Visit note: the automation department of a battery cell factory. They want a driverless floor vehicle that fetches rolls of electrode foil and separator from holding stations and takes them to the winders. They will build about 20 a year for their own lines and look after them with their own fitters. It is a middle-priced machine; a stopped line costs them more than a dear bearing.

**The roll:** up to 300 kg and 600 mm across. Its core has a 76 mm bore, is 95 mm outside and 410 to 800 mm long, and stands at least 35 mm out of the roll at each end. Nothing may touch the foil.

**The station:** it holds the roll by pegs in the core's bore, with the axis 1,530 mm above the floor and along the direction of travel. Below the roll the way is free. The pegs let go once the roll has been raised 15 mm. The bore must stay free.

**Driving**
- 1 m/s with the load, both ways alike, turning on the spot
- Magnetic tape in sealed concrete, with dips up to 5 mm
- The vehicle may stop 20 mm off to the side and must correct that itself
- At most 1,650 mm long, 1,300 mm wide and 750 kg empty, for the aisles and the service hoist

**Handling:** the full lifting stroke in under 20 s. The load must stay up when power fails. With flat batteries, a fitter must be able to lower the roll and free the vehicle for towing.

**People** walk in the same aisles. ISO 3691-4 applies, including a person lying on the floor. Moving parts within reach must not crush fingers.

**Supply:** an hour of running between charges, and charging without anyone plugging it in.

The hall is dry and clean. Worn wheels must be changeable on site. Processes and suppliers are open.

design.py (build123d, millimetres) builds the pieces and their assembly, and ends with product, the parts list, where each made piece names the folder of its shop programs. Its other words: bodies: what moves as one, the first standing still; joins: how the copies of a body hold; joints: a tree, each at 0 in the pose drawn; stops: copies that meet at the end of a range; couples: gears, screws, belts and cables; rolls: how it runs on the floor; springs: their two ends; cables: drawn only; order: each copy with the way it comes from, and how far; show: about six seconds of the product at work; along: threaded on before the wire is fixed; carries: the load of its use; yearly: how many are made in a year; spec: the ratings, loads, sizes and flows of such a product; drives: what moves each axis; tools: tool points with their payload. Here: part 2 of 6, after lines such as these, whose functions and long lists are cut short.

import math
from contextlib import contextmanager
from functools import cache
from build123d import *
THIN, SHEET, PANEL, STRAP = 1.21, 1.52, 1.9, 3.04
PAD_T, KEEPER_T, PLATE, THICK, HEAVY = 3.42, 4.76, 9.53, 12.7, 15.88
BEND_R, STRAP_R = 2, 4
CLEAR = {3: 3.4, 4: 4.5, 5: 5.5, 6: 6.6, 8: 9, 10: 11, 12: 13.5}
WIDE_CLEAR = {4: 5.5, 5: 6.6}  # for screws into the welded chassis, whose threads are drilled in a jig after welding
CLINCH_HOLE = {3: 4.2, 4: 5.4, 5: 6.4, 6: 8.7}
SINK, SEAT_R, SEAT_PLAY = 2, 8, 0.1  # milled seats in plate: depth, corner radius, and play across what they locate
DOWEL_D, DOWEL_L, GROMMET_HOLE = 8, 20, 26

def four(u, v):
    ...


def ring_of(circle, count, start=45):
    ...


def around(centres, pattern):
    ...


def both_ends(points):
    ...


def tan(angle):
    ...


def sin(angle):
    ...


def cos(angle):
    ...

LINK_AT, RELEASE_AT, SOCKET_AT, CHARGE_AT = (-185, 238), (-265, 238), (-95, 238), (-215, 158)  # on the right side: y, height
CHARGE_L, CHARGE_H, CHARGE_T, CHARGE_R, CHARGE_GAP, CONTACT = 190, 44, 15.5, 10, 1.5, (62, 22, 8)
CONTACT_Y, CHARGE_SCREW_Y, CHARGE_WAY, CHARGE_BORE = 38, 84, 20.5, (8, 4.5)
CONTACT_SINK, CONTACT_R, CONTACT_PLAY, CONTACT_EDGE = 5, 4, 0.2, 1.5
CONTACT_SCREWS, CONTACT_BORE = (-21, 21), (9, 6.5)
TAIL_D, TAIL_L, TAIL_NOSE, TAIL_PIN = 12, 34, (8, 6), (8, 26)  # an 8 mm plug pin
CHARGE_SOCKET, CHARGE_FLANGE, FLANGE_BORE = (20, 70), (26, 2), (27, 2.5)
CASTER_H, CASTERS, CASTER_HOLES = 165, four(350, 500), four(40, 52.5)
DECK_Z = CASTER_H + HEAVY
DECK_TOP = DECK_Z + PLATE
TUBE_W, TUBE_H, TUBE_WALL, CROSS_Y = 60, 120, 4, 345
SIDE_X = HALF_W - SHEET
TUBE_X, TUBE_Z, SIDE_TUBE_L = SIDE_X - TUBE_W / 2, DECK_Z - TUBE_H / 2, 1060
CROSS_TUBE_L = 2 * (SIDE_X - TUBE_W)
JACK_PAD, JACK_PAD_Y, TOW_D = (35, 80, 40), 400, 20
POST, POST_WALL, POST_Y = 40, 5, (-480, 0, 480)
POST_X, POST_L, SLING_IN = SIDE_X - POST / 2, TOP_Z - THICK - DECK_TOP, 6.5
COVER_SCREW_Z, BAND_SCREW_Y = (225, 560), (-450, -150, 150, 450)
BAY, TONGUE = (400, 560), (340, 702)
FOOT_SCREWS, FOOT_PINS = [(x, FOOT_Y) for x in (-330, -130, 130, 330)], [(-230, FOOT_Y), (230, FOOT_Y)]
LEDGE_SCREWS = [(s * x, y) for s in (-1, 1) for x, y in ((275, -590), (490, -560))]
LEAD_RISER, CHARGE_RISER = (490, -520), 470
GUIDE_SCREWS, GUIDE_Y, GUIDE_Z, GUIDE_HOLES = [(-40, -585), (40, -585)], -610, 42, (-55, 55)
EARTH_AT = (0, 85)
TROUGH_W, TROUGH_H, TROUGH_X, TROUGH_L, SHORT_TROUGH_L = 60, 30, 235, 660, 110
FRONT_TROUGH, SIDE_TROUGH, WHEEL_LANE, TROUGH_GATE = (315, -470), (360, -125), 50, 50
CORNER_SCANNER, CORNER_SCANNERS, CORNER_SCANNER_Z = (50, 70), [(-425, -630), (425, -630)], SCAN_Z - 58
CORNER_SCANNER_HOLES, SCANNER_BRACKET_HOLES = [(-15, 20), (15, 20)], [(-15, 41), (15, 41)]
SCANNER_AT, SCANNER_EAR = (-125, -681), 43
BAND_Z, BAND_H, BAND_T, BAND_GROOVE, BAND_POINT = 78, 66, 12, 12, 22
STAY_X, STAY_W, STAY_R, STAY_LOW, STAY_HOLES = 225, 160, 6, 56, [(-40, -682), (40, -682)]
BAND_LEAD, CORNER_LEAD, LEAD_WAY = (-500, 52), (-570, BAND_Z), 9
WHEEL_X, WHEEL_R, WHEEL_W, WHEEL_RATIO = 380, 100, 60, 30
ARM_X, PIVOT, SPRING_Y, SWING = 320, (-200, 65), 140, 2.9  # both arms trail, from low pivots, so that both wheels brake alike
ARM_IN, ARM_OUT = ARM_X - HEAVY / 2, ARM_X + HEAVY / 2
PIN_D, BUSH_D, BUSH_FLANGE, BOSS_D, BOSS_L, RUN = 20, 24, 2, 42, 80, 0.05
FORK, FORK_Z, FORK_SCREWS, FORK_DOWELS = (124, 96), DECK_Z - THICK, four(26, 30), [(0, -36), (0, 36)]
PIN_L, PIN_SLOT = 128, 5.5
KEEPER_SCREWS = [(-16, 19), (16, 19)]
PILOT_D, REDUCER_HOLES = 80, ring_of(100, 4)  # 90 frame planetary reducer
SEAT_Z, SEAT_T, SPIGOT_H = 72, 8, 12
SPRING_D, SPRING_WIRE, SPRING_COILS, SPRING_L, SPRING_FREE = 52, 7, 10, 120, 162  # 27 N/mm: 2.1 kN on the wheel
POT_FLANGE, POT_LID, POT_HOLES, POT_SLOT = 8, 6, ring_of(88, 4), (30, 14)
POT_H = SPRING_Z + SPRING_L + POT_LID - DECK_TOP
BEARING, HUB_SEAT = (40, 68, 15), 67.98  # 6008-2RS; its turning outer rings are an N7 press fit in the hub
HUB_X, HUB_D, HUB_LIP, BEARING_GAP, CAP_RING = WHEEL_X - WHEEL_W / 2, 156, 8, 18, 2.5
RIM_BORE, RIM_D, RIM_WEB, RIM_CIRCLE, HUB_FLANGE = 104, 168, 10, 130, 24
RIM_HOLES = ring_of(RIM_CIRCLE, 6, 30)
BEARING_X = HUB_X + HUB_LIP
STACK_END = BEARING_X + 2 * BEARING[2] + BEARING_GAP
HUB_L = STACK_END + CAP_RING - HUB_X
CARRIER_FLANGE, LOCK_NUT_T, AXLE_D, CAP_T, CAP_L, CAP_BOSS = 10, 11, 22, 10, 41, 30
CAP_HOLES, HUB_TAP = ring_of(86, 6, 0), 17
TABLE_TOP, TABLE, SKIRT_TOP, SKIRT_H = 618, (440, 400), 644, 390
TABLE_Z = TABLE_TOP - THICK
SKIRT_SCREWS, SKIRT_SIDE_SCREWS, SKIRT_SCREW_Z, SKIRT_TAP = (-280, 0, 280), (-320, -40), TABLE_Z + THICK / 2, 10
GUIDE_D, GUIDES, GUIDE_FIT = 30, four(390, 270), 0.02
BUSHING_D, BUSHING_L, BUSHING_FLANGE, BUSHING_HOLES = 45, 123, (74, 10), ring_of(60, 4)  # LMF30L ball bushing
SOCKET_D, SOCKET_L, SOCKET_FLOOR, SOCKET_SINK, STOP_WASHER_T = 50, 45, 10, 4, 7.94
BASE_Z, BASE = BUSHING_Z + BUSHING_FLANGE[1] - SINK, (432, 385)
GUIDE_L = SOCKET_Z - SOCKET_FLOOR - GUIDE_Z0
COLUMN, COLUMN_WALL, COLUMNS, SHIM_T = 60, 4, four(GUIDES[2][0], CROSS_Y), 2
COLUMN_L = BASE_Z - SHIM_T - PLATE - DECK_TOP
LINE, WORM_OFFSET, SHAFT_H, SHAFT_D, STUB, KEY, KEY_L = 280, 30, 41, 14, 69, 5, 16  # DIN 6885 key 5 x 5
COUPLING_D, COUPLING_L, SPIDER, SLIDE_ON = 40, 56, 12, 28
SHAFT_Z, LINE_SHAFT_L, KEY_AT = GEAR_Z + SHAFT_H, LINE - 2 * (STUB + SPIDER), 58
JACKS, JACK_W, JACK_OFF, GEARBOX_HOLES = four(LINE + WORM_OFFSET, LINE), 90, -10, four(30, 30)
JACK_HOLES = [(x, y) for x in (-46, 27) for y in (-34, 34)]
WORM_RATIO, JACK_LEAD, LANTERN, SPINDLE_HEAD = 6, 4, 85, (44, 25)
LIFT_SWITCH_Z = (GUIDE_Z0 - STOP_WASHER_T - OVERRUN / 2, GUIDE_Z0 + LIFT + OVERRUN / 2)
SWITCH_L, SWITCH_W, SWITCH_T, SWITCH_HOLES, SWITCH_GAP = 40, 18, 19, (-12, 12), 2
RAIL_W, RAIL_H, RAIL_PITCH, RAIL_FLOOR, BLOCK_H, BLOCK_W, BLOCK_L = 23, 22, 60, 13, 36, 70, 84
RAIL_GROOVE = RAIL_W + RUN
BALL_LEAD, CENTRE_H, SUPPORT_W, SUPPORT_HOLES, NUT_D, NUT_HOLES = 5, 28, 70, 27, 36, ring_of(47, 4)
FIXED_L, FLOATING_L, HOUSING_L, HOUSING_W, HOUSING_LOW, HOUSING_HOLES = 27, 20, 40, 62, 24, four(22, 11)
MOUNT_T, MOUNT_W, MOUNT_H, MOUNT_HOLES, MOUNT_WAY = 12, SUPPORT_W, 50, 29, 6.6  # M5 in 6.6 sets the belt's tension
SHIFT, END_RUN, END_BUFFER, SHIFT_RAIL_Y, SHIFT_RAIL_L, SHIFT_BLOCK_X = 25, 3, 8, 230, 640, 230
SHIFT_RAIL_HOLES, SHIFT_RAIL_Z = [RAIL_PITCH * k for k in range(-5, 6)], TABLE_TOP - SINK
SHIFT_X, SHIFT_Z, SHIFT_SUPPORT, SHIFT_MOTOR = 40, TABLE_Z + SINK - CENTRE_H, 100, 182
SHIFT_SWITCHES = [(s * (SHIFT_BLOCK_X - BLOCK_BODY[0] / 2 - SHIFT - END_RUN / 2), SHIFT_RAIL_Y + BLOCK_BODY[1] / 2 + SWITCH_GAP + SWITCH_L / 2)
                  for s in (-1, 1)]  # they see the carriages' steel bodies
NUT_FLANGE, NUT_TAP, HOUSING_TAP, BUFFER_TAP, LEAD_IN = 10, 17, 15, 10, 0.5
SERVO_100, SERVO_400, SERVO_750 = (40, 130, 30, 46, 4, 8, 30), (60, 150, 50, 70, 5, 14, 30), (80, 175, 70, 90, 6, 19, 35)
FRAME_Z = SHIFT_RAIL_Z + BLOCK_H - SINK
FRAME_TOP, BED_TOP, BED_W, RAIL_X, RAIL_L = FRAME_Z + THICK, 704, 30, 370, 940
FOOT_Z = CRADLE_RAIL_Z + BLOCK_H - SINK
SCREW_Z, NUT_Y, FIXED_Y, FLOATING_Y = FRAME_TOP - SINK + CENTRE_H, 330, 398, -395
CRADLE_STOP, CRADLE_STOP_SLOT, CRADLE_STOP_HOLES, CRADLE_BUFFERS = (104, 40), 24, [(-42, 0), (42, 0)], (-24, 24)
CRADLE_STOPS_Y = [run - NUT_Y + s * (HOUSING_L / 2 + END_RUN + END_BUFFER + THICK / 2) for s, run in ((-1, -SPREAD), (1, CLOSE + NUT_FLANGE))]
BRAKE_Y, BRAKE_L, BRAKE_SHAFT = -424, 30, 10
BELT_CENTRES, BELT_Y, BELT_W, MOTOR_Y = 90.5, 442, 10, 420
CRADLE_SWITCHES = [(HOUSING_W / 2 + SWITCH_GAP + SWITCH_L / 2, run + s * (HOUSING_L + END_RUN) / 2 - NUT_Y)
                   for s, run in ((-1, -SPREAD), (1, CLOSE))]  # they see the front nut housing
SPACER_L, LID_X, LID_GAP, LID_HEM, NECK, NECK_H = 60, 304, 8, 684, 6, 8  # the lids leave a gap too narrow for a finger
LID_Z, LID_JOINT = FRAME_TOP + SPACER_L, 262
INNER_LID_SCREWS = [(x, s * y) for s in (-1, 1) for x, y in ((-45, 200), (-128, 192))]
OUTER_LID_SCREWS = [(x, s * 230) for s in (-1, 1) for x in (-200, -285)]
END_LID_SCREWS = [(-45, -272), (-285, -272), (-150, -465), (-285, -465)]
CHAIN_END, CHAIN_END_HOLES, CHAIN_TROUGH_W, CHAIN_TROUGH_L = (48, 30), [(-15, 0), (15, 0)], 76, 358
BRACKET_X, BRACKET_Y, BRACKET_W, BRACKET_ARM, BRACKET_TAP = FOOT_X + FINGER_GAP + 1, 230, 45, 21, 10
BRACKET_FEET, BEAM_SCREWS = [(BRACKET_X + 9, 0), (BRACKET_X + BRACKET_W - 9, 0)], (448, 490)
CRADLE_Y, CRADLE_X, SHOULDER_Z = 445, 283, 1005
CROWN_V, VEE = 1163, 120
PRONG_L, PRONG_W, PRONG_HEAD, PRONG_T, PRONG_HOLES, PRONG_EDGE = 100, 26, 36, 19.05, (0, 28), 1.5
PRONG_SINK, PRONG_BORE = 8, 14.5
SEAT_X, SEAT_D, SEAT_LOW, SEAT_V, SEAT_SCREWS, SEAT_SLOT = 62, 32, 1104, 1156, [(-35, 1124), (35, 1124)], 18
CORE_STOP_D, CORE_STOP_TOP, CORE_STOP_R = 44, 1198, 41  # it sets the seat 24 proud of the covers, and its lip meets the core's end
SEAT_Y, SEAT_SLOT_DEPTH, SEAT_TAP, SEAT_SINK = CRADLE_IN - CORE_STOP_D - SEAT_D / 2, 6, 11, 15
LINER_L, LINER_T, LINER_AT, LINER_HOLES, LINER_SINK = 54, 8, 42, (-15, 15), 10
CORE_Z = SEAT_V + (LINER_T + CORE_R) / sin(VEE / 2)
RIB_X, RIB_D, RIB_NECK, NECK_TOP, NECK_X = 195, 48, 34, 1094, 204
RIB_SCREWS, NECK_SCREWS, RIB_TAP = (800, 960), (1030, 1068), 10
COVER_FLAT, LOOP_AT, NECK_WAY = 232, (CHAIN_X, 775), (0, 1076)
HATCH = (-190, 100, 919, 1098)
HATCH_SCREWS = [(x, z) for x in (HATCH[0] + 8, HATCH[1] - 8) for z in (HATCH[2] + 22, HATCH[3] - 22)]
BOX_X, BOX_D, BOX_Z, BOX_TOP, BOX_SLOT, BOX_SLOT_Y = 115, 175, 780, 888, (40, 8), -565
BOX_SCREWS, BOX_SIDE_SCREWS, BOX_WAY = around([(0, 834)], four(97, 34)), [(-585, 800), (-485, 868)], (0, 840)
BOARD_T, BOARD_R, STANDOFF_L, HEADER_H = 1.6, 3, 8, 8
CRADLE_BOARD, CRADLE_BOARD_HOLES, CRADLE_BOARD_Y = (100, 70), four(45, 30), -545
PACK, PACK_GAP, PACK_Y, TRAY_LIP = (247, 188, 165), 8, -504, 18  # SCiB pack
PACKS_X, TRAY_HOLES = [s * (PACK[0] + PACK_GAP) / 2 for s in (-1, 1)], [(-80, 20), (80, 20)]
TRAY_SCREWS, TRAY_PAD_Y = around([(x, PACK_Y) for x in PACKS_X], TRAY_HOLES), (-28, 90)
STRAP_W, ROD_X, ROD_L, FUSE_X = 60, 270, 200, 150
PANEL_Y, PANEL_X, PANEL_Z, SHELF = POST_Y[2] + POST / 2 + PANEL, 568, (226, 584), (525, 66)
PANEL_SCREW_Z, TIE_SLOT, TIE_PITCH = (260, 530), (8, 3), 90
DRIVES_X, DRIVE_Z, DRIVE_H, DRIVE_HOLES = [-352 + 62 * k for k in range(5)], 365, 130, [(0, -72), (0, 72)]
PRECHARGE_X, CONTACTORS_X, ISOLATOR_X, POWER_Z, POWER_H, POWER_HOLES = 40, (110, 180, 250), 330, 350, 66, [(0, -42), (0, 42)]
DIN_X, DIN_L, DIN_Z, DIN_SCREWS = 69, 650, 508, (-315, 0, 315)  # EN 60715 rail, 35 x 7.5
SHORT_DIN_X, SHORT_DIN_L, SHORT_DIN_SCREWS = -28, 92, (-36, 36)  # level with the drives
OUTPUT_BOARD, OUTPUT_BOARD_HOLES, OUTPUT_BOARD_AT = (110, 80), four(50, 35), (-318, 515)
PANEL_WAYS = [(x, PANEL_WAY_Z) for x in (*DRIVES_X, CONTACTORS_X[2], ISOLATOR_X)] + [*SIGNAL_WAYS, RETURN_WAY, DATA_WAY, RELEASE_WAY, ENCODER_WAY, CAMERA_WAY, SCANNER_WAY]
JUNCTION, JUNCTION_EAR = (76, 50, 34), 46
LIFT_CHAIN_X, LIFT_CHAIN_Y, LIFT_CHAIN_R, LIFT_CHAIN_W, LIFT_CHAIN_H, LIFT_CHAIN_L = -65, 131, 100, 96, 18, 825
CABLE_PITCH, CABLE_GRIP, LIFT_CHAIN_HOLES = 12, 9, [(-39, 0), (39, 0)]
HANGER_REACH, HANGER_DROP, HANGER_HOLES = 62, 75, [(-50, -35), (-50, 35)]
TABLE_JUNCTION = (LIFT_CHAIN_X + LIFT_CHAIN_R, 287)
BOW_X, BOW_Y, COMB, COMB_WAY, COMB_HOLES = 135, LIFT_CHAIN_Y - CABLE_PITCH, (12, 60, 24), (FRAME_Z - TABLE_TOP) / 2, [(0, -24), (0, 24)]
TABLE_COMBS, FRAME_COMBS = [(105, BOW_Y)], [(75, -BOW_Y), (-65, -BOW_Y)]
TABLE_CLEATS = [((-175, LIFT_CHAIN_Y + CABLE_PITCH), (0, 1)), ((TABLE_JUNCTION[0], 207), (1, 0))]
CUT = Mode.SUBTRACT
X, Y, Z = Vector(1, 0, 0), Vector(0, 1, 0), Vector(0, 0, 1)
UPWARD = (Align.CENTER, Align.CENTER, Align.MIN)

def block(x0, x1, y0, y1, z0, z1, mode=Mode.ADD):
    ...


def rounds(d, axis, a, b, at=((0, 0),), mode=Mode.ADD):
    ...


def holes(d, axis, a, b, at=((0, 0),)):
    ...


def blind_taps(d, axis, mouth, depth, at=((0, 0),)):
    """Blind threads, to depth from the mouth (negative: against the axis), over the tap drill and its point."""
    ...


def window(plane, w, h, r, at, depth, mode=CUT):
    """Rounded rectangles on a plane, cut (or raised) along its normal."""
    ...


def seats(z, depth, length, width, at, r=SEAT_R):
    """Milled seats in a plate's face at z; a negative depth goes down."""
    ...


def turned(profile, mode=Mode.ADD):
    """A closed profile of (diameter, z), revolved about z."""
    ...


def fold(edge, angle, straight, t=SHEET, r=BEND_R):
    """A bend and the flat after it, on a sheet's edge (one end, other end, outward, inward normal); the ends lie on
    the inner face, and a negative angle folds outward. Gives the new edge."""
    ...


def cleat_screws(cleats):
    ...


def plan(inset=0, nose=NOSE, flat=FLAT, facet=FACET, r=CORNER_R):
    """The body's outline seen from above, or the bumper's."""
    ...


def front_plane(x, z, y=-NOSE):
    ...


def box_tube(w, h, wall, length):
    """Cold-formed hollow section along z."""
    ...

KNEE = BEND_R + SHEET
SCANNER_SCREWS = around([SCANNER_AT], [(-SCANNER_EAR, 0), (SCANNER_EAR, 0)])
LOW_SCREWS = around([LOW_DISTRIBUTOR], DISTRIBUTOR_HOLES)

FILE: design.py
@cache
def make_neck_cover():
    side, low, knee_z = NECK_X - KNEE + 2, SHOULDER_Z + 0.5, NECK_TOP - KNEE
    with BuildPart() as part:
        block(-side, side, RIB_NECK, RIB_NECK + SHEET, low, knee_z)
        for s in (-1, 1):
            fold(((s * side, RIB_NECK, low), (s * side, RIB_NECK, knee_z), X * s, -Y), 90, RIB_NECK - BEND_R - 1)
        fold(((-side, RIB_NECK, knee_z), (side, RIB_NECK, knee_z), Z, -Y), 90, RIB_NECK - BEND_R - 1)
        holes(LEAD_WAY, "Y", RIB_NECK, RIB_NECK + SHEET, [NECK_WAY])
        holes(CLEAR[4], "Y", RIB_NECK, RIB_NECK + SHEET, [(s * RIB_X, z) for s in (-1, 1) for z in NECK_SCREWS])
    return part.part


@cache
def make_cradle_hatch():
    x0, x1, z0, z1 = HATCH
    with BuildPart() as part:
        window(Plane.XZ, x1 - x0, z1 - z0, 4, [((x0 + x1) / 2, (z0 + z1) / 2)], SHEET, Mode.ADD)
        holes(CLEAR[4], "Y", -SHEET, 0, HATCH_SCREWS)
    return part.part


def prong_outline():
    with BuildSketch() as sketch:
        with Locations((PRONG_L / 2, 0)):
            SlotCenterToCenter(PRONG_L, PRONG_W)
        with Locations((PRONG_L, 0)):
            Circle(PRONG_HEAD / 2)
        fillet([v for v in sketch.vertices() if PRONG_L / 2 < v.X < PRONG_L], 12)
    return sketch.sketch


@cache
def make_prong():
    at = [(x, 0) for x in PRONG_HOLES]
    with BuildPart() as part:
        extrude(prong_outline(), amount=PRONG_T)
        chamfer(part.edges().group_by(Axis.Z)[-1], PRONG_EDGE)
        holes(CLEAR[8], "Z", 0, PRONG_T, at)
        holes(PRONG_BORE, "Z", PRONG_T - PRONG_SINK, PRONG_T, at)
    return part.part


VEE_SLOPE, SEAT_HOLES = 90 - VEE / 2, [(x, z - SEAT_V) for x, z in SEAT_SCREWS]


def seat_outline():
    """Across the vehicle, with the point of the vee at the origin."""
    low, slot, rise = SEAT_LOW - SEAT_V, SEAT_SLOT / 2, tan(VEE_SLOPE)
    right = [(SEAT_X, low), (SEAT_X, SEAT_X * rise), (slot, slot * rise), (slot, -SEAT_SLOT_DEPTH)]
    with BuildSketch() as sketch:
        Polygon(*right, *((-x, y) for x, y in reversed(right)), align=None)
        fillet([v for v in sketch.vertices() if abs(v.Y + SEAT_SLOT_DEPTH) < 0.1], 6)
    return sketch.sketch


def flank(side):
    """A flank of the seat's vee, at the middle of its liner."""
    at = (side * LINER_AT * cos(VEE_SLOPE), LINER_AT * sin(VEE_SLOPE), SEAT_D / 2)
    return Plane(at, x_dir=(cos(VEE_SLOPE), side * sin(VEE_SLOPE), 0), z_dir=(-side * sin(VEE_SLOPE), cos(VEE_SLOPE), 0))


@cache
def make_seat():
    with BuildPart() as part:
        extrude(seat_outline(), amount=SEAT_D)
        holes(CLEAR[8], "Z", 0, SEAT_D, SEAT_HOLES)
        holes(PRONG_BORE, "Z", SEAT_D - SEAT_SINK, SEAT_D, SEAT_HOLES)
        holes(12, "Y", SEAT_LOW - SEAT_V, 0, [(0, SEAT_D / 2)])
        for s in (-1, 1):
            with Locations(flank(s)):
                blind_taps(4, "Z", 0, -SEAT_TAP, [(x, 0) for x in LINER_HOLES])
    return part.part


def core_stop_outline():
    """Drawn like the seat; its lip covers the lower wall of the core and leaves the bore free."""
    low, top = SEAT_LOW - SEAT_V, CORE_STOP_TOP - SEAT_V
    with BuildSketch() as sketch:
        Polygon((-SEAT_X, low), (SEAT_X, low), (SEAT_X, top), (-SEAT_X, top), align=None)
        with Locations((0, CORE_Z - SEAT_V)):
            Circle(CORE_STOP_R, mode=CUT)
        fillet(sketch.vertices().group_by(Axis.Y)[-1], 4)
    return sketch.sketch


@cache
def make_core_stop():
    with BuildPart() as part:
        extrude(core_stop_outline(), amount=CORE_STOP_D)
        holes(CLEAR[8], "Z", 0, CORE_STOP_D, SEAT_HOLES)
    return part.part


@cache
def make_liner():
    with BuildPart() as part:
        Box(LINER_L, SEAT_D, LINER_T, align=UPWARD)
        with Locations(*((x, 0, LINER_T) for x in LINER_HOLES)):
            CounterSinkHole(CLEAR[4] / 2, LINER_SINK / 2, counter_sink_angle=90)
    return part.part


@cache
def make_box_cover():
    knee = BEND_R + THIN
    side, front, back, under = BOX_X - knee, -CRADLE_Y - BOX_D + knee, -CRADLE_Y - 0.5, BOX_TOP - THIN
    drop = BOX_TOP - knee - BOX_Z
    with BuildPart() as part:
        block(-side, side, front, back, under, BOX_TOP)
        for s in (-1, 1):
            fold(((s * side, front, under), (s * side, back, under), X * s, -Z), 90, drop, THIN)
            block(s * (BOX_X - THIN), s * BOX_X, front - BEND_R + 0.5, back, BOX_Z, BOX_TOP - knee - 1)
        fold(((-side, front, under), (side, front, under), -Y, -Z), 90, drop, THIN)
        block(-BOX_X, BOX_X, front - knee, front - BEND_R, BOX_Z, BOX_TOP - knee - 1)
        holes(CLEAR[4], "X", -BOX_X, BOX_X, BOX_SIDE_SCREWS)
        window(Plane.YZ.offset(-BOX_X), BOX_SLOT[0], 2 * BOX_SLOT[1], 3, [(BOX_SLOT_Y, BOX_Z)], 2 * BOX_X)
    return part.part


@cache
def make_box_tray():
    """A back wall with two cheeks, which carry the cover, and a floor for the board."""
    knee = BEND_R + PANEL
    side, face, low, top = BOX_X - THIN - knee, -CRADLE_Y - PANEL, BOX_Z + knee, BOX_TOP - 6
    with BuildPart() as part:
        block(-side, side, face, -CRADLE_Y, low, top)
        for s in (-1, 1):
            fold(((s * side, face, low), (s * side, face, top), X * s, -Y), 90, 150, PANEL)
        fold(((-side, face, low), (side, face, low), -Z, -Y), 90, BOX_D - 8, PANEL)
        holes(CLINCH_HOLE[4], "X", -BOX_X, BOX_X, BOX_SIDE_SCREWS)
        holes(CLEAR[5], "Y", face, -CRADLE_Y, BOX_SCREWS)
        holes(44, "Y", face, -CRADLE_Y, [BOX_WAY])
        holes(CLINCH_HOLE[3], "Z", BOX_Z, BOX_Z + PANEL, around([(0, CRADLE_BOARD_Y)], CRADLE_BOARD_HOLES))
    return part.part


def board(size, at):
    with BuildPart() as part:
        window(Plane.XY, *size, BOARD_R, [(0, 0)], BOARD_T, Mode.ADD)
        holes(3.2, "Z", 0, BOARD_T, at)
    return part.part


@cache
def make_cradle_board():
    return board(CRADLE_BOARD, CRADLE_BOARD_HOLES)


@cache
def make_output_board():
    return board(OUTPUT_BOARD, OUTPUT_BOARD_HOLES)


CONTACTS = [(-CONTACT_Y, 0), (CONTACT_Y, 0)]
CONTACT_HOLES = around(CONTACTS, [(u, 0) for u in CONTACT_SCREWS])


@cache
def make_charging_block():
    screws = [(-CHARGE_SCREW_Y, 0), (CHARGE_SCREW_Y, 0)]
    with BuildPart() as part:
        window(Plane.XY, CHARGE_L, CHARGE_H, CHARGE_R, [(0, 0)], CHARGE_T, Mode.ADD)
        window(Plane.XY.offset(CHARGE_T), CONTACT[0] + 2 * CONTACT_PLAY, CONTACT[1] + 2 * CONTACT_PLAY, CONTACT_R + CONTACT_PLAY, CONTACTS, -CONTACT_SINK)
        holes(TAIL_D + 0.5, "Z", 0, CHARGE_T, CONTACTS)
        holes(FLANGE_BORE[0], "Z", 0, FLANGE_BORE[1], CONTACTS)
        holes(CLEAR[5], "Z", 0, CHARGE_T, CONTACT_HOLES)
        holes(CONTACT_BORE[0], "Z", 0, CONTACT_BORE[1], CONTACT_HOLES)
        holes(CLEAR[4], "Z", 0, CHARGE_T, screws)
        holes(CHARGE_BORE[0], "Z", CHARGE_T - CHARGE_BORE[1], CHARGE_T, screws)
    return part.part


@cache
def make_charging_contact():
    with BuildPart() as part:
        window(Plane.XY, *CONTACT[:2], CONTACT_R, [(0, 0)], CONTACT[2], Mode.ADD)
        chamfer(part.edges().group_by(Axis.Z)[-1], CONTACT_EDGE)
        holes(TAIL_NOSE[0], "Z", 0, TAIL_NOSE[1] + 0.5)
        holes(5, "Z", 0, CONTACT[2], [(u, 0) for u in CONTACT_SCREWS])
    return part.part


TAIL = ([(TAIL_PIN[0] - 2, -TAIL_L), (TAIL_PIN[0], 1 - TAIL_L), (TAIL_PIN[0], TAIL_PIN[1] - TAIL_L), (TAIL_D, TAIL_PIN[1] - TAIL_L), (TAIL_D, 0),
         (TAIL_NOSE[0] - 0.1, 0), (TAIL_NOSE[0] - 0.1, TAIL_NOSE[1] - 0.5), (TAIL_NOSE[0] - 1.1, TAIL_NOSE[1])], [])


@cache
def make_contact_tail():
    """Brazed into a contact's back; its pin plugs into a socket in the side tube, so a worn contact is renewed without touching the leads."""
    with BuildPart() as part:
        lathe_part(*TAIL)
    return part.part


# ---------------------------------------------------------------- chassis

def both_sides(points):
    return [(s * x, y) for s in (-1, 1) for x, y in points]


POT_SCREWS = around([(ARM_X, SPRING_Y)], POT_HOLES)
FORK_AT = (ARM_X, PIVOT[0])
STAY_SCREWS = around([(-STAY_X, 0), (STAY_X, 0)], STAY_HOLES)
RODS = both_sides([(ROD_X, PACK_Y)])
TROUGH_HOLES, SHORT_TROUGH_HOLES = [(0, -310), (0, 0), (0, 310)], [(0, -40), (0, 40)]
TROUGH_SCREWS = both_sides(around([(TROUGH_X, 0)], TROUGH_HOLES) + around([FRONT_TROUGH], SHORT_TROUGH_HOLES)) + around([SIDE_TROUGH], [(v, u) for u, v in SHORT_TROUGH_HOLES])
RISERS = both_ends([LEAD_RISER]) + around([(CHARGE_RISER, CHARGE_AT[0])], [(0, u) for u, _ in CONTACTS])
DECK_DOWELS = both_sides(around([FORK_AT], FORK_DOWELS)) + both_ends(FOOT_PINS)
SCANNER_BRACKET_SCREWS = around(CORNER_SCANNERS, SCANNER_BRACKET_HOLES)


@cache
def make_deck():
    """A drive wheel slides outward off its hub, in its slot, and lifts out through the slot's long end."""
    slot_in, slot_out, hatch = HUB_X - 8, SIDE_X - TUBE_W - 1, WHEEL_W + 10
    with BuildPart() as part:
        extrude(plan(20), amount=PLATE)
        block(-SIDE_X + 0.5, SIDE_X - 0.5, -SIDE_TUBE_L / 2, SIDE_TUBE_L / 2, 0, PLATE)
        window(Plane.XY, 2 * TONGUE[0], 2 * TONGUE[1], 20, [(0, 0)], PLATE, Mode.ADD)
        window(Plane.XY, *BAY, 30, [(0, 0)], PLATE)
        window(Plane.XY, slot_out - slot_in, 160, 10, both_sides([((slot_in + slot_out) / 2, 0)]), PLATE)
        window(Plane.XY, hatch, 2 * WHEEL_R + 10, 6, both_sides([(slot_out - hatch / 2, 0)]), PLATE)
        window(Plane.XY, CORNER_SCANNER[0] + 4, CORNER_SCANNER[0] + 4, 8, both_ends(CORNER_SCANNERS), PLATE)
        holes(SPRING_D + 12, "Z", 0, PLATE, both_sides([(ARM_X, SPRING_Y)]))
        holes(GROMMET_HOLE, "Z", 0, PLATE, RISERS)
        holes(16, "Z", 0, PLATE, both_ends([SCANNER_AT]))
        holes(54, "Z", 0, PLATE, GUIDES)
        holes(42, "Z", 0, PLATE, JACKS)
        holes(CLEAR[10], "Z", 0, PLATE, both_sides(around([FORK_AT], FORK_SCREWS)))
        holes(DOWEL_D, "Z", 0, PLATE, DECK_DOWELS)
        holes(CLEAR[6], "Z", 0, PLATE, both_ends(FOOT_SCREWS))
        holes(6, "Z", 0, PLATE, both_sides(POT_SCREWS) + both_ends(LEDGE_SCREWS + GUIDE_SCREWS + STAY_SCREWS) + TRAY_SCREWS + RODS)
        holes(5, "Z", 0, PLATE, both_ends(SCANNER_SCREWS + SCANNER_BRACKET_SCREWS))
        holes(4, "Z", 0, PLATE, both_ends(LOW_SCREWS) + TROUGH_SCREWS)
    return part.part


CHARGE_ON_TUBE = (CHARGE_AT[1] - TUBE_Z, SIDE_TUBE_L / 2 - CHARGE_AT[0])
SIDE_TUBE_THREADS = [(BAND_Z - TUBE_Z, SIDE_TUBE_L / 2 - y) for y in BAND_SCREW_Y] + around([CHARGE_ON_TUBE], [(0, -CHARGE_SCREW_Y), (0, CHARGE_SCREW_Y)])
KEY_WAY_Y = math.sqrt((RIM_CIRCLE / 2) ** 2 - (TUBE_Z - WHEEL_R) ** 2)  # a key reaches each of the wheel's screws in turn
SIDE_TUBE_WAYS = around([CHARGE_ON_TUBE], [(0, -CONTACT_Y), (0, CONTACT_Y)]) + [(0, SIDE_TUBE_L / 2 - KEY_WAY_Y)]
EARTH_THREAD = (EARTH_AT[1] - TUBE_Z, CROSS_TUBE_L / 2 + EARTH_AT[0])
SWITCH_THREADS = [(LIFT_SWITCH_Z[0] - TUBE_Z, CROSS_TUBE_L / 2 - GUIDES[1][0] + u) for u in SWITCH_HOLES]


@cache
def make_side_tube():
    """Along z; x is the vehicle's x and y its height."""
    with BuildPart() as part:
        box_tube(TUBE_W, TUBE_H, TUBE_WALL, SIDE_TUBE_L)
        holes(4, "X", 0, TUBE_W / 2, SIDE_TUBE_THREADS)
        holes(CHARGE_WAY, "X", -TUBE_W / 2, TUBE_W / 2, SIDE_TUBE_WAYS)
    return part.part


@cache
def make_cross_tube():
    with BuildPart() as part:
        box_tube(TUBE_W, TUBE_H, TUBE_WALL, CROSS_TUBE_L)
        holes(4, "X", 0, TUBE_W / 2, [EARTH_THREAD])
        holes(4, "X", -TUBE_W / 2, 0, SWITCH_THREADS)
    return part.part


@cache
def make_jack_pad():
    """Under a side tube, and lower than the covers: a toe jack bears on it, and its eye takes a towing or lashing strap."""
    with BuildPart() as part:
        Box(*JACK_PAD, align=UPWARD)
        holes(TOW_D, "X", -JACK_PAD[0] / 2, JACK_PAD[0] / 2, [(0, JACK_PAD[2] / 2)])
    return part.part


@cache
def make_caster_pad():
    with BuildPart() as part:
        window(Plane.XY, 124, 148, 10, [(0, 0)], HEAVY, Mode.ADD)
        holes(10, "Z", 0, HEAVY, CASTER_HOLES)
    return part.part


@cache
def make_post():
    with BuildPart() as part:
        box_tube(POST, POST, POST_WALL, POST_L)
        holes(5, "X", 0, POST / 2, [(0, z - DECK_TOP) for z in COVER_SCREW_Z])
        holes(5, "Y", -POST / 2, POST / 2, [(0, z - DECK_TOP) for z in PANEL_SCREW_Z])
    return part.part


def tube_cap(size, r, t, at):
    with BuildPart() as part:
        window(Plane.XY, size, size, r, [(0, 0)], t, Mode.ADD)
        holes(10, "Z", 0, t, [at])
    return part.part


@cache
def make_post_cap():
    return tube_cap(POST - 2, 9, THICK, (-SLING_IN, 0))


@cache
def make_column_cap():
    return tube_cap(COLUMN - 3, 6.5, PLATE, (0, 0))


COLUMN_THREADS = [(x, LIFT_SWITCH_Z[1] - DECK_TOP) for x in SWITCH_HOLES]


@cache
def make_column():
    with BuildPart() as part:
        box_tube(COLUMN, COLUMN, COLUMN_WALL, COLUMN_L)
        holes(4, "Y", 0, COLUMN / 2, COLUMN_THREADS)
    return part.part


@cache
def make_pivot_plate():
    """With its two lugs it makes a fork, which is reamed on the bench and then dowelled and screwed under the deck."""
    with BuildPart() as part:
        window(Plane.XY, *FORK, 6, [(0, 0)], THICK, Mode.ADD)
        holes(10, "Z", 0, THICK, FORK_SCREWS)
        holes(DOWEL_D, "Z", 0, THICK, FORK_DOWELS)
    return part.part


@cache
def make_pivot_lug():
    top = FORK_Z - PIVOT[1]
    with BuildPart() as part:
        with BuildSketch() as outline:
            Polygon((-42, top), (-42, top - 14), (-26, -26), (26, -26), (42, top - 14), (42, top), align=None)
            fillet(outline.vertices().group_by(Axis.Y)[0], 22)
        extrude(amount=THICK)
        holes(PIN_D, "Z", 0, THICK)
        holes(6, "Z", 0, THICK, KEEPER_SCREWS)
    return part.part


def channel(width, high, length, t):
    """A U of sheet along y, open upward; width and high are outside."""
    knee = BEND_R + t
    block(knee - width / 2, width / 2 - knee, -length / 2, length / 2, 0, t)
    for s in (-1, 1):
        x = s * (width / 2 - knee)
        fold(((x, -length / 2, t), (x, length / 2, t), X * s, Z), 90, high - knee, t)


def cable_trough(length, screws_at, ties, gates=()):
    """The harness is strapped down through the slots in its walls; branches come in through the gates."""
    across = Plane.YZ.offset(-TROUGH_W / 2)
    with BuildPart() as part:
        channel(TROUGH_W, TROUGH_H, length, THIN)
        window(across, *TIE_SLOT, 1, [(y, TROUGH_H / 2) for y in ties], TROUGH_W)
        if gates:
            window(across, TROUGH_GATE, 2 * (TROUGH_H - 10), 6, [(y, TROUGH_H) for y in gates], TROUGH_W)
        holes(CLEAR[4], "Z", 0, THIN, screws_at)
    return part.part


@cache
def make_cable_trough():
    return cable_trough(TROUGH_L, TROUGH_HOLES, range(-3 * TIE_PITCH, 4 * TIE_PITCH, TIE_PITCH), (SIDE_TROUGH[1], WHEEL_LANE))


@cache
def make_short_trough():
    return cable_trough(SHORT_TROUGH_L, SHORT_TROUGH_HOLES, (-30, 30))


@cache
def make_guide_bracket():
    """Hangs the magnetic guide sensor under the deck."""
    knee, w = STRAP_R + STRAP, 70
    with BuildPart() as part:
        block(-w, w, GUIDE_Y, GUIDE_Y + STRAP, GUIDE_Z - 12, DECK_Z - knee)
        fold(((-w, GUIDE_Y + STRAP, DECK_Z - knee), (w, GUIDE_Y + STRAP, DECK_Z - knee), Z, Y), 90, 32, STRAP, STRAP_R)
        holes(CLEAR[6], "Z", DECK_Z - STRAP, DECK_Z, GUIDE_SCREWS)
        holes(CLINCH_HOLE[4], "Y", GUIDE_Y, GUIDE_Y + STRAP, [(x, GUIDE_Z) for x in GUIDE_HOLES])
    return part.part


@cache
def make_battery_tray():
    knee = BEND_R + PANEL
    w, d = (size / 2 + 0.3 - BEND_R for size in PACK[:2])
    with BuildPart() as part:
        block(-w, w, -d, d, 0, PANEL)
        for s in (-1, 1):
            fold(((s * w, -d, PANEL), (s * w, d, PANEL), X * s, Z), 90, TRAY_LIP - knee, PANEL)
            fold(((-w, s * d, PANEL), (w, s * d, PANEL), Y * s, Z), 90, TRAY_LIP - knee, PANEL)
        holes(CLEAR[6], "Z", 0, PANEL, TRAY_HOLES)
    return part.part


@cache
def make_tray_pad():
    """Raises a tray to the level of the bumper's ledge, which lies under its front half."""
    with BuildPart() as part:
        window(Plane.XY, PACK[0] - 20, TRAY_PAD_Y[1] - TRAY_PAD_Y[0], 8, [(0, sum(TRAY_PAD_Y) / 2)], PAD_T, Mode.ADD)
        holes(CLEAR[6], "Z", 0, PAD_T, TRAY_HOLES)
    return part.part


FUSE_STUDS = around([(0, -FUSE_X)], POWER_HOLES)


@cache
def make_battery_strap():
    """Lies across both packs, under two knurled nuts, and carries the main fuse."""
    with BuildPart() as part:
        channel(STRAP_W, 18, 2 * ROD_X + 30, PANEL)
        holes(CLEAR[6], "Z", 0, PANEL, [(0, x) for x, _ in RODS])
        holes(4, "Z", 0, PANEL, FUSE_STUDS)
    return part.part


DRIVE_SCREWS = around([(x, DRIVE_Z) for x in DRIVES_X], DRIVE_HOLES)
POWER_SCREWS = around([(x, POWER_Z) for x in (PRECHARGE_X, *CONTACTORS_X, ISOLATOR_X)], POWER_HOLES)
RAIL_SCREWS = [(DIN_X + x, DIN_Z) for x in DIN_SCREWS] + [(SHORT_DIN_X + x, DRIVE_Z) for x in SHORT_DIN_SCREWS]
PANEL_SCREWS = [(s * POST_X, z) for s in (-1, 1) for z in PANEL_SCREW_Z]
OUTPUT_STANDOFFS = around([OUTPUT_BOARD_AT], OUTPUT_BOARD_HOLES)


@cache
def make_control_panel():
    """The harness is strapped to the shelf behind it, and the wires on its face are laced to its slots."""
    knee, (shelf_x, shelf) = BEND_R + PANEL, SHELF
    low, top, back = PANEL_Z[0] + knee, PANEL_Z[1] - knee, PANEL_Y - PANEL
    ties = range(-4 * TIE_PITCH, 5 * TIE_PITCH, TIE_PITCH)
    with BuildPart() as part:
        block(-PANEL_X, PANEL_X, back, PANEL_Y, low, top)
        fold(((-PANEL_X, PANEL_Y, top), (PANEL_X, PANEL_Y, top), Z, Y), 90, 12, PANEL)
        fold(((-shelf_x, back, low), (shelf_x, back, low), -Z, -Y), 90, shelf, PANEL)
        window(Plane.XY.offset(PANEL_Z[0]), *TIE_SLOT, 1, [(x, back - y) for x in ties for y in (20, 58)], PANEL)
        window(front_plane(0, 0, back), *TIE_SLOT, 1, [(x, z) for x in ties for z in (272, 568)], -PANEL)
        holes(CLINCH_HOLE[4], "Y", back, PANEL_Y, DRIVE_SCREWS + POWER_SCREWS + RAIL_SCREWS)
        holes(WIDE_CLEAR[5], "Y", back, PANEL_Y, PANEL_SCREWS)
        holes(CLINCH_HOLE[3], "Y", back, PANEL_Y, OUTPUT_STANDOFFS)
        holes(GROMMET_HOLE, "Y", back, PANEL_Y, PANEL_WAYS)
    return part.part


# ---------------------------------------------------------------- drive units
# Turned pieces: the outside and the bore as (diameter, z), from the back face to the front face.

def lathe_part(outside, bore):
    turned([*outside, *reversed(bore or [(0, outside[0][1]), (0, outside[-1][1])])])


def plain_bore(d, z0, z1, lead=0.5):
    return [(d + 2 * lead, z0), (d, z0 + lead), (d, z1 - lead), (d + 2 * lead, z1)]


def plain_round(d, z0, z1, lead=0.5):
    return [(d - 2 * lead, z0), (d, z0 + lead), (d, z1 - lead), (d - 2 * lead, z1)]


PIVOT_ON_ARM = (PIVOT[0], PIVOT[1] - WHEEL_R)

@cache
def make_swing_arm():
    """Flat, about the wheel's axis; x runs to the rear."""
    tail, seat = SPRING_Y + 30, SEAT_Z - WHEEL_R
    px, py = PIVOT_ON_ARM
    with BuildPart() as part:
        with BuildSketch() as outline:
            Circle(65)
            Polygon((px, py - 28), (0, -60), (tail, seat - 30), (tail, seat), (105, seat), (45, 35), (-20, 52), (px, py + 28), align=None)
            with Locations(PIVOT_ON_ARM):
                Circle(30)
            fillet([v for v in outline.vertices() if v.X > 80], 3)
        extrude(amount=HEAVY)
        holes(BOSS_D + 0.4, "Z", 0, HEAVY, [PIVOT_ON_ARM])
        holes(PILOT_D, "Z", 0, HEAVY)
        holes(CLEAR[8], "Z", 0, HEAVY, REDUCER_HOLES)
    return part.part


BOSS_LEAD = 0.8
BOSS = plain_round(BOSS_D, 0, BOSS_L, 1), plain_bore(BUSH_D, 0, BOSS_L, BOSS_LEAD)


@cache
def make_pivot_boss():
    with BuildPart() as part:
        lathe_part(*BOSS)
    return part.part


PIN = plain_round(PIN_D - RUN, 0, PIN_L, 1), []
PIN_SLOT_Z, PIN_FLAT = 7, 5


@cache
def make_pivot_pin():
    with BuildPart() as part:
        lathe_part(*PIN)
        block(-PIN_D, PIN_D, PIN_FLAT, PIN_D, PIN_SLOT_Z, PIN_SLOT_Z + PIN_SLOT, CUT)  # DIN 15058 keeper
    return part.part


@cache
def make_keeper():
    with BuildPart() as part:
        window(Plane.XY, 54, 25, 3, [(0, PIN_FLAT + 0.1 + 12.5)], KEEPER_T, Mode.ADD)
        holes(CLEAR[6], "Z", 0, KEEPER_T, KEEPER_SCREWS)
    return part.part


SPIGOT_D = SPRING_D - 2 * SPRING_WIRE - 1
SPRING_SEAT = [(55, 0), (56, 0.5), (56, SEAT_T), (SPIGOT_D, SEAT_T), (SPIGOT_D, SEAT_T + SPIGOT_H - 2), (SPIGOT_D - 4, SEAT_T + SPIGOT_H)], []


@cache
def make_spring_seat():
    with BuildPart() as part:
        lathe_part(*SPRING_SEAT)
        holes(10, "Z", 0, SEAT_T + SPIGOT_H)
    return part.part


@cache
def make_spring():
    with BuildPart() as part:
        rounds(SPRING_D, "Z", 0, SPRING_L)
        holes(SPRING_D - 2 * SPRING_WIRE, "Z", 0, SPRING_L)
    return part.part


POT = ([(72, 0), (74, 1), (74, POT_H - POT_FLANGE), (102, POT_H - POT_FLANGE), (102, POT_H - 0.5), (101, POT_H)],
       [(POT_SLOT[1] - 1, 0), (POT_SLOT[1] - 1, POT_LID), (SPRING_D + 1.5, POT_LID), (SPRING_D + 1.5, POT_LID + 4), (62, POT_LID + 8), (62, POT_H)])


@cache
def make_spring_pot():
    """The slot in its lid lets the shoulder bolt swing with the arm."""
    with BuildPart() as part:
        lathe_part(*POT)
        keyseat(Plane.XY, *POT_SLOT, POT_LID)
        holes(CLEAR[6], "Z", 0, POT_H, POT_HOLES)
    return part.part


SHOULDER, THREAD_FROM = BEARING_X - ARM_OUT, STACK_END - ARM_OUT + 0.5
CARRIER_L, CARRIER_RELIEF = THREAD_FROM + LOCK_NUT_T + 0.5, (37.6, 3)
CARRIER = ([(PILOT_D - 1, -4), (PILOT_D - 0.04, -3.5), (PILOT_D - 0.04, 0), (120, 0), (120, CARRIER_FLANGE - 1), (118, CARRIER_FLANGE),
            (48, CARRIER_FLANGE), (48, SHOULDER - 1.5), (47, SHOULDER), (BEARING[0], SHOULDER), (BEARING[0], CARRIER_L - 1.5), (BEARING[0] - 3, CARRIER_L)],
           [(25, -4), (25, CARRIER_L)])


@cache
def make_hub_carrier():
    with BuildPart() as part:
        lathe_part(*CARRIER)
        root, width = CARRIER_RELIEF
        turned([(root, THREAD_FROM - width), (44, THREAD_FROM - width), (44, THREAD_FROM), (root, THREAD_FROM)], CUT)
        holes(CLEAR[8], "Z", 0, CARRIER_FLANGE, REDUCER_HOLES)
    return part.part


HUB = ([(HUB_D - 2, 0), (HUB_D, 1), (HUB_D, HUB_FLANGE - 1), (HUB_D - 2, HUB_FLANGE), (RIM_BORE - RUN, HUB_FLANGE),
        (RIM_BORE - RUN, HUB_L - 1), (RIM_BORE - 2, HUB_L)],
       [(63, 0), (62, 0.5), (62, HUB_LIP), (HUB_SEAT, HUB_LIP), (HUB_SEAT, HUB_L - 1), (HUB_SEAT + 2, HUB_L)])


@cache
def make_wheel_hub():
    with BuildPart() as part:
        lathe_part(*HUB)
        blind_taps(6, "Z", HUB_L, -HUB_TAP, CAP_HOLES)
        holes(8, "Z", 0, HUB_FLANGE, RIM_HOLES)
    return part.part


AXLE_KEY = (6, 13.8)  # DIN 6885 key 6 x 6
CAP = ([(42, 0), (44, 1), (44, CAP_BOSS - 8), (72, CAP_BOSS - 8), (72, CAP_L - CAP_T), (102, CAP_L - CAP_T), (102, CAP_L), (HUB_SEAT - RUN, CAP_L),
        (HUB_SEAT - RUN, CAP_L + CAP_RING - 0.5), (HUB_SEAT - RUN - 1, CAP_L + CAP_RING)],
       [(AXLE_D, 0), (AXLE_D, CAP_BOSS - 1), (AXLE_D + 2, CAP_BOSS), (61, CAP_BOSS), (61, CAP_L + CAP_RING)])


@cache
def make_drive_cap():
    """Cupped over the lock nut, which stands out of the hub for a hook spanner."""
    with BuildPart() as part:
        lathe_part(*CAP)
        block(0, AXLE_KEY[1], -AXLE_KEY[0] / 2, AXLE_KEY[0] / 2, 0, CAP_BOSS, CUT)
        holes(CLEAR[6], "Z", 0, CAP_L, CAP_HOLES)
    return part.part


INNER_SPACER = plain_round(47, 0, BEARING_GAP, 0.3), plain_bore(BEARING[0] + 0.2, 0, BEARING_GAP, 0.3)
OUTER_SPACER = plain_round(BEARING[1] - 0.2, 0, BEARING_GAP, 0.3), plain_bore(61, 0, BEARING_GAP, 0.3)


@cache
def make_inner_spacer():
    with BuildPart() as part:
        lathe_part(*INNER_SPACER)
    return part.part


@cache
def make_outer_spacer():
    with BuildPart() as part:
        lathe_part(*OUTER_SPACER)
    return part.part


# ---------------------------------------------------------------- lift and table

JACK_SCREWS = both_ends(around(JACKS[1:3], JACK_HOLES))
GEARBOX_SCREWS = around([(-LINE, 0), (0, 0), (LINE, 0)], GEARBOX_HOLES)
BUSHING_SCREWS = around(GUIDES, BUSHING_HOLES)
# The gear units' seats, cut in one set-up so that all shafts lie in line: length along x, width, places.
# Each is longer one way, for its unit to slide onto the coupling.
GEAR_SEAT, JACK_SEAT, GEAR_SEAT_R = 2 * SHAFT_H + SEAT_PLAY, JACK_W + SEAT_PLAY, 4
BASE_SEATS = [(GEAR_SEAT, GEAR_SEAT + SLIDE_ON, [(0, -SLIDE_ON / 2)]), (GEAR_SEAT + SLIDE_ON, GEAR_SEAT, both_sides([(LINE + SLIDE_ON / 2, 0)])),
              (JACK_SEAT, JACK_SEAT + SLIDE_ON, four(LINE + WORM_OFFSET + JACK_OFF, LINE + SLIDE_ON / 2))]
BASE_CLAMPS = four(300, 150) + [(-130, 0), (130, 0)] + four(400, 218)  # it is screwed to the mill's plate through these
# The lift chain's hangers: one lies on the base, the other is turned round under the table. x of their webs' inner faces:
BASE_HANGER, TABLE_HANGER = LIFT_CHAIN_X - LIFT_CHAIN_R + LIFT_CHAIN_H / 2, LIFT_CHAIN_X + LIFT_CHAIN_R + LIFT_CHAIN_H / 2 + STRAP
BASE_HANGER_SCREWS = around([(BASE_HANGER, LIFT_CHAIN_Y)], HANGER_HOLES)
TABLE_HANGER_SCREWS = [(TABLE_HANGER - u, LIFT_CHAIN_Y - v) for u, v in HANGER_HOLES]


@cache
def lift_base_blank():
    with BuildPart() as part:
        window(Plane.XY, 2 * BASE[0], 2 * BASE[1], 30, [(0, 0)], THICK, Mode.ADD)
        window(Plane.XY, 416, 300, 30, [(20, -210), (20, 210)], THICK)
        window(Plane.XY, 190, 410, 30, both_ends([(BASE[0], 0)]), THICK)
        window(Plane.XY, 36, 36 + SLIDE_ON, 17, four(LINE + WORM_OFFSET, LINE + SLIDE_ON / 2), THICK)
        holes(BUSHING_D + GUIDE_FIT, "Z", 0, THICK, GUIDES)
        holes(CLEAR[10], "Z", 0, THICK, COLUMNS)
        holes(CLEAR[8], "Z", 0, THICK, JACK_SCREWS + GEARBOX_SCREWS)
        holes(CLEAR[6], "Z", 0, THICK, BASE_CLAMPS)
        holes(6, "Z", 0, THICK, BUSHING_SCREWS)
        holes(5, "Z", 0, THICK, BASE_HANGER_SCREWS)
    return part.part


@cache
def make_lift_base():
    with BuildPart() as part:
        add(lift_base_blank())
        for seat in BASE_SEATS:
            seats(THICK, -SINK, *seat, GEAR_SEAT_R)
        holes(BUSHING_FLANGE[0] + 2, "Z", 0, SINK, GUIDES)
    return part.part


@cache
def make_chain_hanger():
    knee, w = STRAP_R + STRAP, LIFT_CHAIN_W / 2
    with BuildPart() as part:
        block(0, STRAP, -w, w, -HANGER_DROP - CHAIN_END[1] / 2, -knee)
        fold(((0, -w, -knee), (0, w, -knee), Z, -X), 90, HANGER_REACH - STRAP_R, STRAP, STRAP_R)
        holes(CLEAR[5], "Z", -STRAP, 0, HANGER_HOLES)
        holes(CLINCH_HOLE[4], "X", 0, STRAP, around([(0, -HANGER_DROP)], LIFT_CHAIN_HOLES))
    return part.part


LINE_SHAFT = plain_round(SHAFT_D, 0, LINE_SHAFT_L), []
KEYSEATS, KEYSEAT_DEPTH = (11, LINE_SHAFT_L - 11), 3


def keyseat(plane, length, width, depth, mode=CUT):
    with BuildSketch(plane) as sketch:
        SlotOverall(length, width)
    extrude(sketch.sketch, amount=depth, dir=plane.z_dir, mode=mode)


@cache
def make_line_shaft():
    with BuildPart() as part:
        lathe_part(*LINE_SHAFT)
        for z in KEYSEATS:
            keyseat(Plane((0, SHAFT_D / 2, z), x_dir=Z, z_dir=Y), KEY_L, KEY, -KEYSEAT_DEPTH)
    return part.part


GUIDE_POST, GUIDE_TAP = (plain_round(GUIDE_D, 0, GUIDE_L, 1), []), 26


@cache
def make_guide_post():
    with BuildPart() as part:
        lathe_part(*GUIDE_POST)
        blind_taps(12, "Z", 0, GUIDE_TAP)
        blind_taps(12, "Z", GUIDE_L, -GUIDE_TAP)
    return part.part


SOCKET = (plain_round(SOCKET_D, 0, SOCKET_L),
          [(CLEAR[12], 0), (CLEAR[12], SOCKET_FLOOR), (GUIDE_D + GUIDE_FIT, SOCKET_FLOOR), (GUIDE_D + GUIDE_FIT, SOCKET_L - 1), (GUIDE_D + 2, SOCKET_L)])


@cache
def make_post_socket():
    with BuildPart() as part:
        lathe_part(*SOCKET)
    return part.part


@cache
def make_stop_washer():
    with BuildPart() as part:
        rounds(45, "Z", 0, STOP_WASHER_T)
        holes(CLEAR[12], "Z", 0, STOP_WASHER_T)
    return part.part


FIXED_HOLES, FLOATING_HOLES = four(SUPPORT_HOLES, 7.5), [(-SUPPORT_HOLES, 0), (SUPPORT_HOLES, 0)]  # across, along
MOUNT_SCREWS = [(-MOUNT_HOLES, 0), (MOUNT_HOLES, 0)]
SHIFT_SUPPORT_SCREWS = [(SHIFT_X - SHIFT_SUPPORT + v, u) for u, v in FIXED_HOLES] + [(SHIFT_X + SHIFT_SUPPORT + v, u) for u, v in FLOATING_HOLES]
SHIFT_MOUNT_SCREWS = [(SHIFT_X - SHIFT_MOTOR + MOUNT_T / 2, u) for u, _ in MOUNT_SCREWS]
SHIFT_SWITCH_SCREWS = around(SHIFT_SWITCHES, [(0, v) for v in SWITCH_HOLES])
TABLE_JUNCTION_SCREWS = around([TABLE_JUNCTION], [(-JUNCTION_EAR, 0), (JUNCTION_EAR, 0)])


def seat_between(a, b):
    """Length and middle of a seat that is straight from a to b."""
    return abs(b - a) + 2 * SEAT_R + 2, (a + b) / 2


def support_seats(*spans):
    return [(length, SUPPORT_W + SEAT_PLAY, [(middle, 0)]) for length, middle in (seat_between(*span) for span in spans)]


# Seats: length along x, width, places
RAIL_SEATS = [(seat_between(0, SHIFT_RAIL_L)[0], RAIL_GROOVE, both_ends([(0, SHIFT_RAIL_Y)]))]
SHIFT_SEATS = support_seats((SHIFT_X - SHIFT_MOTOR, SHIFT_X - SHIFT_SUPPORT + FIXED_L / 2),
                            (SHIFT_X + SHIFT_SUPPORT - FLOATING_L / 2, SHIFT_X + SHIFT_SUPPORT + FLOATING_L / 2))
TABLE_CLAMPS = four(178, 110) + four(350, 350) + four(385, 210)  # it is screwed to the mill's plate through these
# The skirt's threads in the table's edge: axis, mouth, depth, places
SKIRT_THREADS = ([("Y", s * TABLE[1], -s * SKIRT_TAP, [(x, THICK / 2) for x in SKIRT_SCREWS]) for s in (-1, 1)]
                 + [("X", s * TABLE[0], -s * SKIRT_TAP, [(k * y, THICK / 2) for y in SKIRT_SIDE_SCREWS for k in (-1, 1)]) for s in (-1, 1)])


@cache
def table_blank():
    """The ends of the small window stop the side shift: the buffers on the nut housing meet them."""
    with BuildPart() as part:
        window(Plane.XY, 2 * TABLE[0], 2 * TABLE[1], 10, [(0, 0)], THICK, Mode.ADD)
        window(Plane.XY, 205, 380, 25, both_ends([(310, 0)]), THICK)
        window(Plane.XY, 290, 122, 25, [(0, -LIFT_CHAIN_Y)], THICK)
        window(Plane.XY, 200, 122, 25, [(-45, LIFT_CHAIN_Y)], THICK)
        window(Plane.XY, 520, 54, 25, both_ends([(0, 347)]), THICK)
        window(Plane.XY, HOUSING_L + 2 * (END_BUFFER + SHIFT + END_RUN), HOUSING_W + 10, 7, [(SHIFT_X, 0)], THICK)
        holes(CLEAR[12], "Z", 0, THICK, GUIDES)
        holes(CLEAR[10], "Z", 0, THICK, JACKS)
        holes(24, "Z", 0, THICK, COLUMNS)  # for the key to the columns' screws
        holes(CLEAR[6], "Z", 0, THICK, TABLE_CLAMPS)
        holes(6, "Z", 0, THICK, both_ends([(x, SHIFT_RAIL_Y) for x in SHIFT_RAIL_HOLES]))
        holes(5, "Z", 0, THICK, SHIFT_SUPPORT_SCREWS + SHIFT_MOUNT_SCREWS + TABLE_HANGER_SCREWS)
        holes(4, "Z", 0, THICK, SHIFT_SWITCH_SCREWS + TABLE_JUNCTION_SCREWS + cleat_screws(TABLE_CLEATS) + around(TABLE_COMBS, COMB_HOLES))
    return part.part


@cache
def make_table():
    with BuildPart() as part:
        add(table_blank())
        for seat in RAIL_SEATS:
            seats(THICK, -SINK, *seat)
        for seat in SHIFT_SEATS:
            seats(0, SINK, *seat)
        holes(SOCKET_D + GUIDE_FIT, "Z", 0, SOCKET_SINK, GUIDES)
        holes(SPINDLE_HEAD[0] + 2, "Z", 0, SINK, JACKS)
        for threads in SKIRT_THREADS:
            blind_taps(5, *threads)
    return part.part


@cache
def make_cradle_stop():
    """Straddles the cradles' screw, with a buffer on each side of it."""
    (width, high), axis = CRADLE_STOP, SCREW_Z - FRAME_TOP
    with BuildPart() as part:
        with BuildSketch(Plane.XZ):
            with Locations((0, high / 2)):
                RectangleRounded(width, high, 2)
            with Locations((0, axis + high / 2)):
                SlotCenterToCenter(high, CRADLE_STOP_SLOT, rotation=90, mode=CUT)
        extrude(amount=THICK / 2, both=True)
        holes(CLEAR[6], "Z", 0, high, CRADLE_STOP_HOLES)
        holes(6, "Y", -THICK / 2, THICK / 2, [(x, axis) for x in CRADLE_BUFFERS])
    return part.part


SHIFT_RISE, CRADLE_RISE = FRAME_Z + SINK - SHIFT_Z, FOOT_Z + SINK - SCREW_Z
SHIFT_BUFFER, NECK_AT = TABLE_Z + THICK / 2 - SHIFT_Z, LID_Z + SHEET / 2 - SCREW_Z


def housing_outline(rise):
    with BuildSketch() as sketch:
        with Locations((0, (rise - HOUSING_LOW) / 2)):
            RectangleRounded(HOUSING_W, rise + HOUSING_LOW, 2)
    return sketch.sketch


def nut_housing(rise):
    """For a 2005 ball nut, whose flange lies on z = 0."""
    extrude(housing_outline(rise), amount=HOUSING_L)
    turned([(0, 0), (NUT_D + RUN + 2 * LEAD_IN, 0), (NUT_D + RUN, LEAD_IN), (NUT_D + RUN, HOUSING_L), (0, HOUSING_L)], CUT)
    blind_taps(6, "Z", 0, NUT_TAP, NUT_HOLES)


HOUSING_THREADS = [(x, HOUSING_L / 2 + z) for x, z in HOUSING_HOLES]


@cache
def make_shift_nut_housing():
    with BuildPart() as part:
        nut_housing(SHIFT_RISE)
        blind_taps(6, "Y", SHIFT_RISE, -HOUSING_TAP, HOUSING_THREADS)
        for mouth, depth in ((0, BUFFER_TAP), (HOUSING_L, -BUFFER_TAP)):
            blind_taps(6, "Z", mouth, depth, [(0, SHIFT_BUFFER)])
    return part.part


NECK_SLOTS = [(s * (NECK + HOUSING_W) / 2, NECK_AT) for s in (-1, 1)]


@cache
def make_cradle_nut_housing():
    """Its neck runs in the gap between the lids."""
    with BuildPart() as part:
        nut_housing(CRADLE_RISE)
        with BuildSketch():
            with Locations(*NECK_SLOTS):
                SlotOverall(HOUSING_W, NECK_H)
        extrude(amount=HOUSING_L, mode=CUT)
        holes(6, "Y", NECK_AT, CRADLE_RISE, HOUSING_THREADS)
    return part.part


@cache
def make_motor_mount():
    """For a 40 frame servo or brake, whose flange lies on z = 0."""
    with BuildPart() as part:
        window(Plane.XY, MOUNT_W, MOUNT_H, 2, [(0, MOUNT_H / 2 - CENTRE_H)], MOUNT_T, Mode.ADD)
        holes(SERVO_100[2] + RUN, "Z", 0, MOUNT_T)
        chamfer(part.edges().filter_by(GeomType.CIRCLE).filter_by(lambda e: e.radius > 10).sort_by(Axis.Z)[0], LEAD_IN)
        holes(4, "Z", 0, MOUNT_T, ring_of(SERVO_100[3], 4))
        holes(MOUNT_WAY, "Y", -CENTRE_H, MOUNT_H - CENTRE_H, [(x, MOUNT_T / 2) for x, _ in MOUNT_SCREWS])
    return part.part


# ---------------------------------------------------------------- fixture frame

SHIFT_BLOCKS = four(SHIFT_BLOCK_X, SHIFT_RAIL_Y)
CRADLE_SUPPORT_SCREWS = around([(0, FIXED_Y)], FIXED_HOLES) + around([(0, FLOATING_Y)], FLOATING_HOLES)
CRADLE_MOUNT_SCREWS = around([(-BELT_CENTRES, MOTOR_Y + MOUNT_T / 2), (0, BRAKE_Y + MOUNT_T / 2)], MOUNT_SCREWS)
CRADLE_SWITCH_SCREWS = around(CRADLE_SWITCHES, [(u, 0) for u in SWITCH_HOLES])
LID_SCREWS = INNER_LID_SCREWS + OUTER_LID_SCREWS + both_sides(END_LID_SCREWS)
CRADLE_STOP_SCREWS = around([(0, y) for y in CRADLE_STOPS_Y], CRADLE_STOP_HOLES)
BRACKET_SCREWS = around([(0, -BRACKET_Y), (0, BRACKET_Y)], BRACKET_FEET)
SHIFT_NUT_SCREWS = [(SHIFT_X + along, across) for across, along in HOUSING_HOLES]


def along_y(seat):
    length, width, at = seat
    return width, length, [(y, x) for x, y in at]


# Seats: length along x, width, places
CARRIAGE_SEATS = [(seat_between(0, BLOCK_L)[0], BLOCK_W + SEAT_PLAY, SHIFT_BLOCKS), (seat_between(0, HOUSING_L)[0], HOUSING_W + SEAT_PLAY, [(SHIFT_X, 0)])]
